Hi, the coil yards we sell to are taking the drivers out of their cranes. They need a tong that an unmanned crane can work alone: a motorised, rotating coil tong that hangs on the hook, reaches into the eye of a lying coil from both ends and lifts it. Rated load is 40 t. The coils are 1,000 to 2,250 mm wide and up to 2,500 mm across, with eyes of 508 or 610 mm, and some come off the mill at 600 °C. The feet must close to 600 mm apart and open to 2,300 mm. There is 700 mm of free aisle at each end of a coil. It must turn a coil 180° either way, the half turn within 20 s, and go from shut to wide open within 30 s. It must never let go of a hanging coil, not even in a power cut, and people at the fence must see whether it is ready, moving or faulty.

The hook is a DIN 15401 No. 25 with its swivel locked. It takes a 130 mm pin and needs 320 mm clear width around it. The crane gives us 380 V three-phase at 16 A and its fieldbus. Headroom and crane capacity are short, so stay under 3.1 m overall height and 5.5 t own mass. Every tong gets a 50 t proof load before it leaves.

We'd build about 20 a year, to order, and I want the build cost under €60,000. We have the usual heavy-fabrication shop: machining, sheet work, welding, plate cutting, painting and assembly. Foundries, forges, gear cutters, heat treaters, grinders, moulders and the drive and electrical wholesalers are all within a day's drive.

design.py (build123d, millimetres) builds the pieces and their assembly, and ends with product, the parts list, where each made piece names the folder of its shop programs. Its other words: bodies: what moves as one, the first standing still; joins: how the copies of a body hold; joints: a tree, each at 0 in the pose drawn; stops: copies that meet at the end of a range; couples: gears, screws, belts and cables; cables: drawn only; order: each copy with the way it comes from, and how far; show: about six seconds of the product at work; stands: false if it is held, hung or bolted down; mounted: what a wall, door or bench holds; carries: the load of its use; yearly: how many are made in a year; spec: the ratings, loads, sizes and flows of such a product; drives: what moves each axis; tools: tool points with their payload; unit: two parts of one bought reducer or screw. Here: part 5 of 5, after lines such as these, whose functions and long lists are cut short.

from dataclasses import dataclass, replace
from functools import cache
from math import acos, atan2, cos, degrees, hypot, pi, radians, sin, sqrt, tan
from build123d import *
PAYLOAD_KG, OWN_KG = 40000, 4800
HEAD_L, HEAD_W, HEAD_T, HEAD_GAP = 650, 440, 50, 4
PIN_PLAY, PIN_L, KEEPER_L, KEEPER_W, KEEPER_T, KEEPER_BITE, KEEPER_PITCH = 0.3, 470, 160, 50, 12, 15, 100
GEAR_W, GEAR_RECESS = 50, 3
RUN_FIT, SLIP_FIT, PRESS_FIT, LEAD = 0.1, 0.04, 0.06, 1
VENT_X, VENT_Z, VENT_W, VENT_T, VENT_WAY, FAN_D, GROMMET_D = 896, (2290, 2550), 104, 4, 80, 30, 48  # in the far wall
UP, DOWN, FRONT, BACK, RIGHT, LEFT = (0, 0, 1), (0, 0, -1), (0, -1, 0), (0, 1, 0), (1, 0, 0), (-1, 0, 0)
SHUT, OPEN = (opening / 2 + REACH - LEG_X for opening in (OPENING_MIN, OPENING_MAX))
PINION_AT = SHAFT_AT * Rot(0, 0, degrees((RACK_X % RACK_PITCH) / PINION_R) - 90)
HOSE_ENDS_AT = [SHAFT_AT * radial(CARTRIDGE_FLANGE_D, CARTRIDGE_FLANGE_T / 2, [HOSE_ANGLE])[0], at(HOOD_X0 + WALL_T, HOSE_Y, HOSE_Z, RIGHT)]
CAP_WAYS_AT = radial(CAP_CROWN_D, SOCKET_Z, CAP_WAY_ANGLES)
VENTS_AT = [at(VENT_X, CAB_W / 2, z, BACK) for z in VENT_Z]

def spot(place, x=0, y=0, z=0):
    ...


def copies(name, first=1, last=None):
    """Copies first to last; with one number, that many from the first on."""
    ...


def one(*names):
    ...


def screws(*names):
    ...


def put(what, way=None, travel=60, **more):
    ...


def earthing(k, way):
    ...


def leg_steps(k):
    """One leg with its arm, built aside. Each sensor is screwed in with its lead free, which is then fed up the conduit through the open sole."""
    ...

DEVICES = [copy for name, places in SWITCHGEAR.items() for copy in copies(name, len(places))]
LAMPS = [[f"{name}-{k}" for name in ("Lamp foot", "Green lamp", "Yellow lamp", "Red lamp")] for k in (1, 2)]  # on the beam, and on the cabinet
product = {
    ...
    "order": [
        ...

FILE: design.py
        put(copies("Pad track", 2), DOWN), put(screws("Pad track screw"), DOWN), put(copies("Shoe track", 4), UP), put(screws("Track screw"), DOWN),
        put([*copies("Chain anchor", 2), "Duct grommet-1", *copies("Grease nipple", 5, 8)], DOWN), put(screws("Anchor screw"), DOWN), *earthing(3, DOWN),
        put("Stop block-1", BACK), put("Stop block-2", FRONT), put(copies("Stop screw", 1, 2), FRONT), put(copies("Stop screw", 3, 4), BACK),
        put(copies("Rack guide", 2), BACK), put(screws("Guide screw"), FRONT),
        *leg_steps(0), *leg_steps(1),
        {"group": "belly", "steps": [
            put("Belly plate-1"), put(copies("Guide bar", 2), UP), put(screws("Guide bar screw"), UP), put(copies("Grease nipple", 9, 10), DOWN)]},
        put("@belly", DOWN), put(screws("Belly screw"), DOWN),
        put(copies("End frame", 2), UP, 460),
        put([f"Frame screw-{k}" for k in (1, 2, 5, 6, 9, 10)], RIGHT), put([f"Frame screw-{k}" for k in (3, 4, 7, 8, 11, 12)], LEFT),
        {"group": "cartridge", "steps": [
            put("Pinion shaft-1"), put("Cartridge-1", FRONT, 350), put(one("Bearing inner", "Bearing outer"), FRONT, 340), put("Bearing spacer-1", FRONT, 320),
            put(["Bearing inner-2", "Bearing outer-2"], FRONT, 310), put("Circlip-1", FRONT, 290), put("Bearing retainer-1", FRONT, 290),
            put(one("Encoder", "Encoder hub"), FRONT, 280), put(screws("Retainer screw"), FRONT), put("Hub screw-1", UP, 120),
            put("Hose end-1", spot(Rot(HOSE_ENDS_AT[0].orientation), z=1), 20)]},
        put("@cartridge", FRONT, 120), put(screws("Cartridge screw"), FRONT),
        put([*copies("Limit switch", 2), "Web grommet-1", *copies("Cable clip", 2)], FRONT), put(screws("Clip screw"), FRONT),
        put("Hose end-2", RIGHT, 20), put("Grease nipple-11", LEFT),
        put("Drive box-1", FRONT), put(screws("Drive box screw"), FRONT),
        put("Shaft key-1", spot(Rot(PINION_AT.orientation), 1), 20), put(one("Opening reducer", "Reducer worm", "Reducer sleeve", "Slip clutch"), FRONT, 300),
        put("End washer-2", FRONT), put("End screw-2", FRONT), put("End washer-3", FRONT), put(screws("Torque screw"), FRONT),
        {"group": "motor", "steps": [put(one("Opening motor", "Opening brake", "Opening rotor")), put("Motor key-1", BACK, 20)]},
        put("@motor", RIGHT, 120),
        *[put(f"Motor screw-{k + 1}", path=[[45, 0, 0], [0, 25 * y, 25 * z], [0, 0, 300 * z]]) for k, (y, z) in enumerate(((1, 1), (-1, 1), (-1, -1), (1, -1)))],
        put("Hood-1", FRONT, 350), put(screws("Hood screw"), DOWN, 30),
        {"group": "idler", "steps": [put("Idler-1"), put("Idler bush-1", UP)]},
        {"group": "yoke", "steps": [put("Idler yoke-1"), put("@idler", FRONT, 110), put("Idler pin-1", UP, 80)]},
        {"group": "slew motor", "steps": [put(one("Slew motor", "Slew rotor")), put("Motor key-2", RIGHT, 120)]},
        {"group": "gearmotor", "steps": [
            put(one("Slew reducer", "Slew clutch", "Slew eccentric", "Slew output")), put("@slew motor", UP), put(screws("Slew motor screw"), DOWN, 110),
            put("Slew pinion-1", DOWN), put("End washer-1", DOWN), put("End screw-1", DOWN)]},
        {"group": "drum", "steps": [put("Drum shell-1"), put("Drum bottom-1", DOWN), put("Drum lid-1", UP)]},
        {"group": "thrust", "steps": [put(one("Thrust race", "Thrust washer")), put("Thrust seal-1", UP)]},
        {"group": "king pin", "steps": [put("King pin-1"), put(copies("King pin dowel", 4), DOWN)]},  # it stands on its head under the press
        {"group": "head", "steps": [
            put("Head floor-1"), put("Head front-1", FRONT), put("Head rear-1", BACK), put("Bail disc-1", UP), put(one("Front cheek", "Rear cheek"), UP),
            put("Lower bush-1", DOWN), put("Bush seal-1", DOWN), put("@thrust", UP, 160), put("Slew gear-1", path=[[0, 0, GEAR_RECESS + LEAD], [HEAD_L, 0, 0]]),
            put("Upper bush-1", UP), put("@king pin", UP, 230), put(screws("Gear screw"), UP, 80),
            put("@yoke", FRONT, 300), put(copies("Yoke dowel", 2), UP), put(screws("Yoke screw"), UP, 70),
            put("@gearmotor", UP, 120), put(screws("Gearmotor screw"), DOWN, 70), put("@drum", FRONT, 300), put(screws("Drum screw"), DOWN, 30)]},
        put("@head", UP), put(screws("King pin screw"), UP, 270),
        {"group": "cap", "steps": [
            put("Head cap-1"), put(one("Slip ring", "Slip ring rotor"), DOWN), put(screws("Slip ring screw"), UP), put("Grease nipple-4", UP),
            *[put(grommet, spot(Rot(way.orientation), z=1), 20) for grommet, way in zip(one("Feed grommet", "Cap grommet"), CAP_WAYS_AT)]]},
        put("@cap", UP, 100), put(screws("Cap screw"), UP),
        put("Head cover-1", RIGHT), put("Head cover-2", LEFT),
        *[put(copies("Head cover screw", 3 * k + 1, 3 * k + 3), path=[[140 * way, 0, 0], [0, 0, 300]]) for k, way in enumerate((1, -1))],
        put(copies("Grease nipple", 3), BACK), put("Hook pin-1", BACK, PIN_L + 10), put("Eye bolt-1", BACK), put("Keeper-1", DOWN), put(screws("Keeper screw"), BACK),
        put("Cheek grommet-1", BACK, 20), put("Power socket-1", BACK), put(screws("Socket screw"), BACK), *earthing(4, FRONT),
        {"group": "panel", "steps": [
            put("Mounting panel-1"), put(copies("DIN rail", 3), RIGHT), put(screws("DIN rail screw"), RIGHT), put(copies("Inverter", 2), RIGHT),
            put(screws("Inverter screw"), RIGHT), put(DEVICES, RIGHT)]},
        {"group": "cabinet", "steps": [
            put("Cabinet shell-1"), put(copies("Standoff", 4), LEFT), put("Cabinet floor-1", DOWN), put("Earth stud-2", UP),
            put("Cabinet roof-1", UP), put("Door frame-1", RIGHT)]},
        put("@cabinet", UP),
        *[put(f"Post screw-{k + 1}", path=[[0, 0, 60], [0, 60 * (1 - k % 2 * 2), 0], [250, 0, 0]]) for k in range(4)],
        put(LAMPS[1], UP), put(copies("Lamp screw", 3, 4), path=[[0, 0, -60], [250, 0, 0]]),
        put(one("Inlet filter", "Cabinet fan"), BACK), put("Outlet filter-1", BACK), put(screws("Vent screw"), BACK), put(copies("Vent nut", 8), FRONT, 20),
        put("Cabinet grommet-1", UP, 20), *earthing(2, UP), put("@panel", RIGHT, 200), put(screws("Panel screw"), RIGHT, 20),
        put(one("Stop button", "Isolator handle"), BACK), put(one("Stop contacts", "Isolator"), FRONT, 20),
        {"group": "door", "steps": [
            put("Cabinet door-1"), put("Earth stud-1", LEFT), put(one("Display", "Display screen"), RIGHT), put(screws("Display screw"), RIGHT),
            *earthing(1, LEFT)]},
        put("Door gasket-1", RIGHT), put(copies("Door spacer", 8), RIGHT), put("@door", RIGHT), put(screws("Door screw"), RIGHT),
        {"group": "lamps", "steps": [put("Lamp base-1"), put(LAMPS[0], UP), put(copies("Lamp screw", 2), DOWN)]},
        put("@lamps", UP), put(screws("Lamp base screw"), UP),
    ],
    "show": [
        {"move": {"opening": OPEN}, "seconds": 0.7}, {"move": {"slew": 90}, "seconds": 1.4}, {"move": {"opening": SHUT}, "seconds": 1.6},
        {"light": True, "seconds": 0.5}, {"move": {"slew": 0}, "seconds": 1.4}, {"move": {"opening": 0}, "seconds": 1.4},
    ],
    "spec": {"grams": 1000 * OWN_KG, "volts": 380, "watts": 3500,
             "flows": [{"of": "air", "in": spot(VENTS_AT[0], z=VENT_T / 2), "out": spot(VENTS_AT[1], z=VENT_T / 2)}]},  # through the cabinet
}
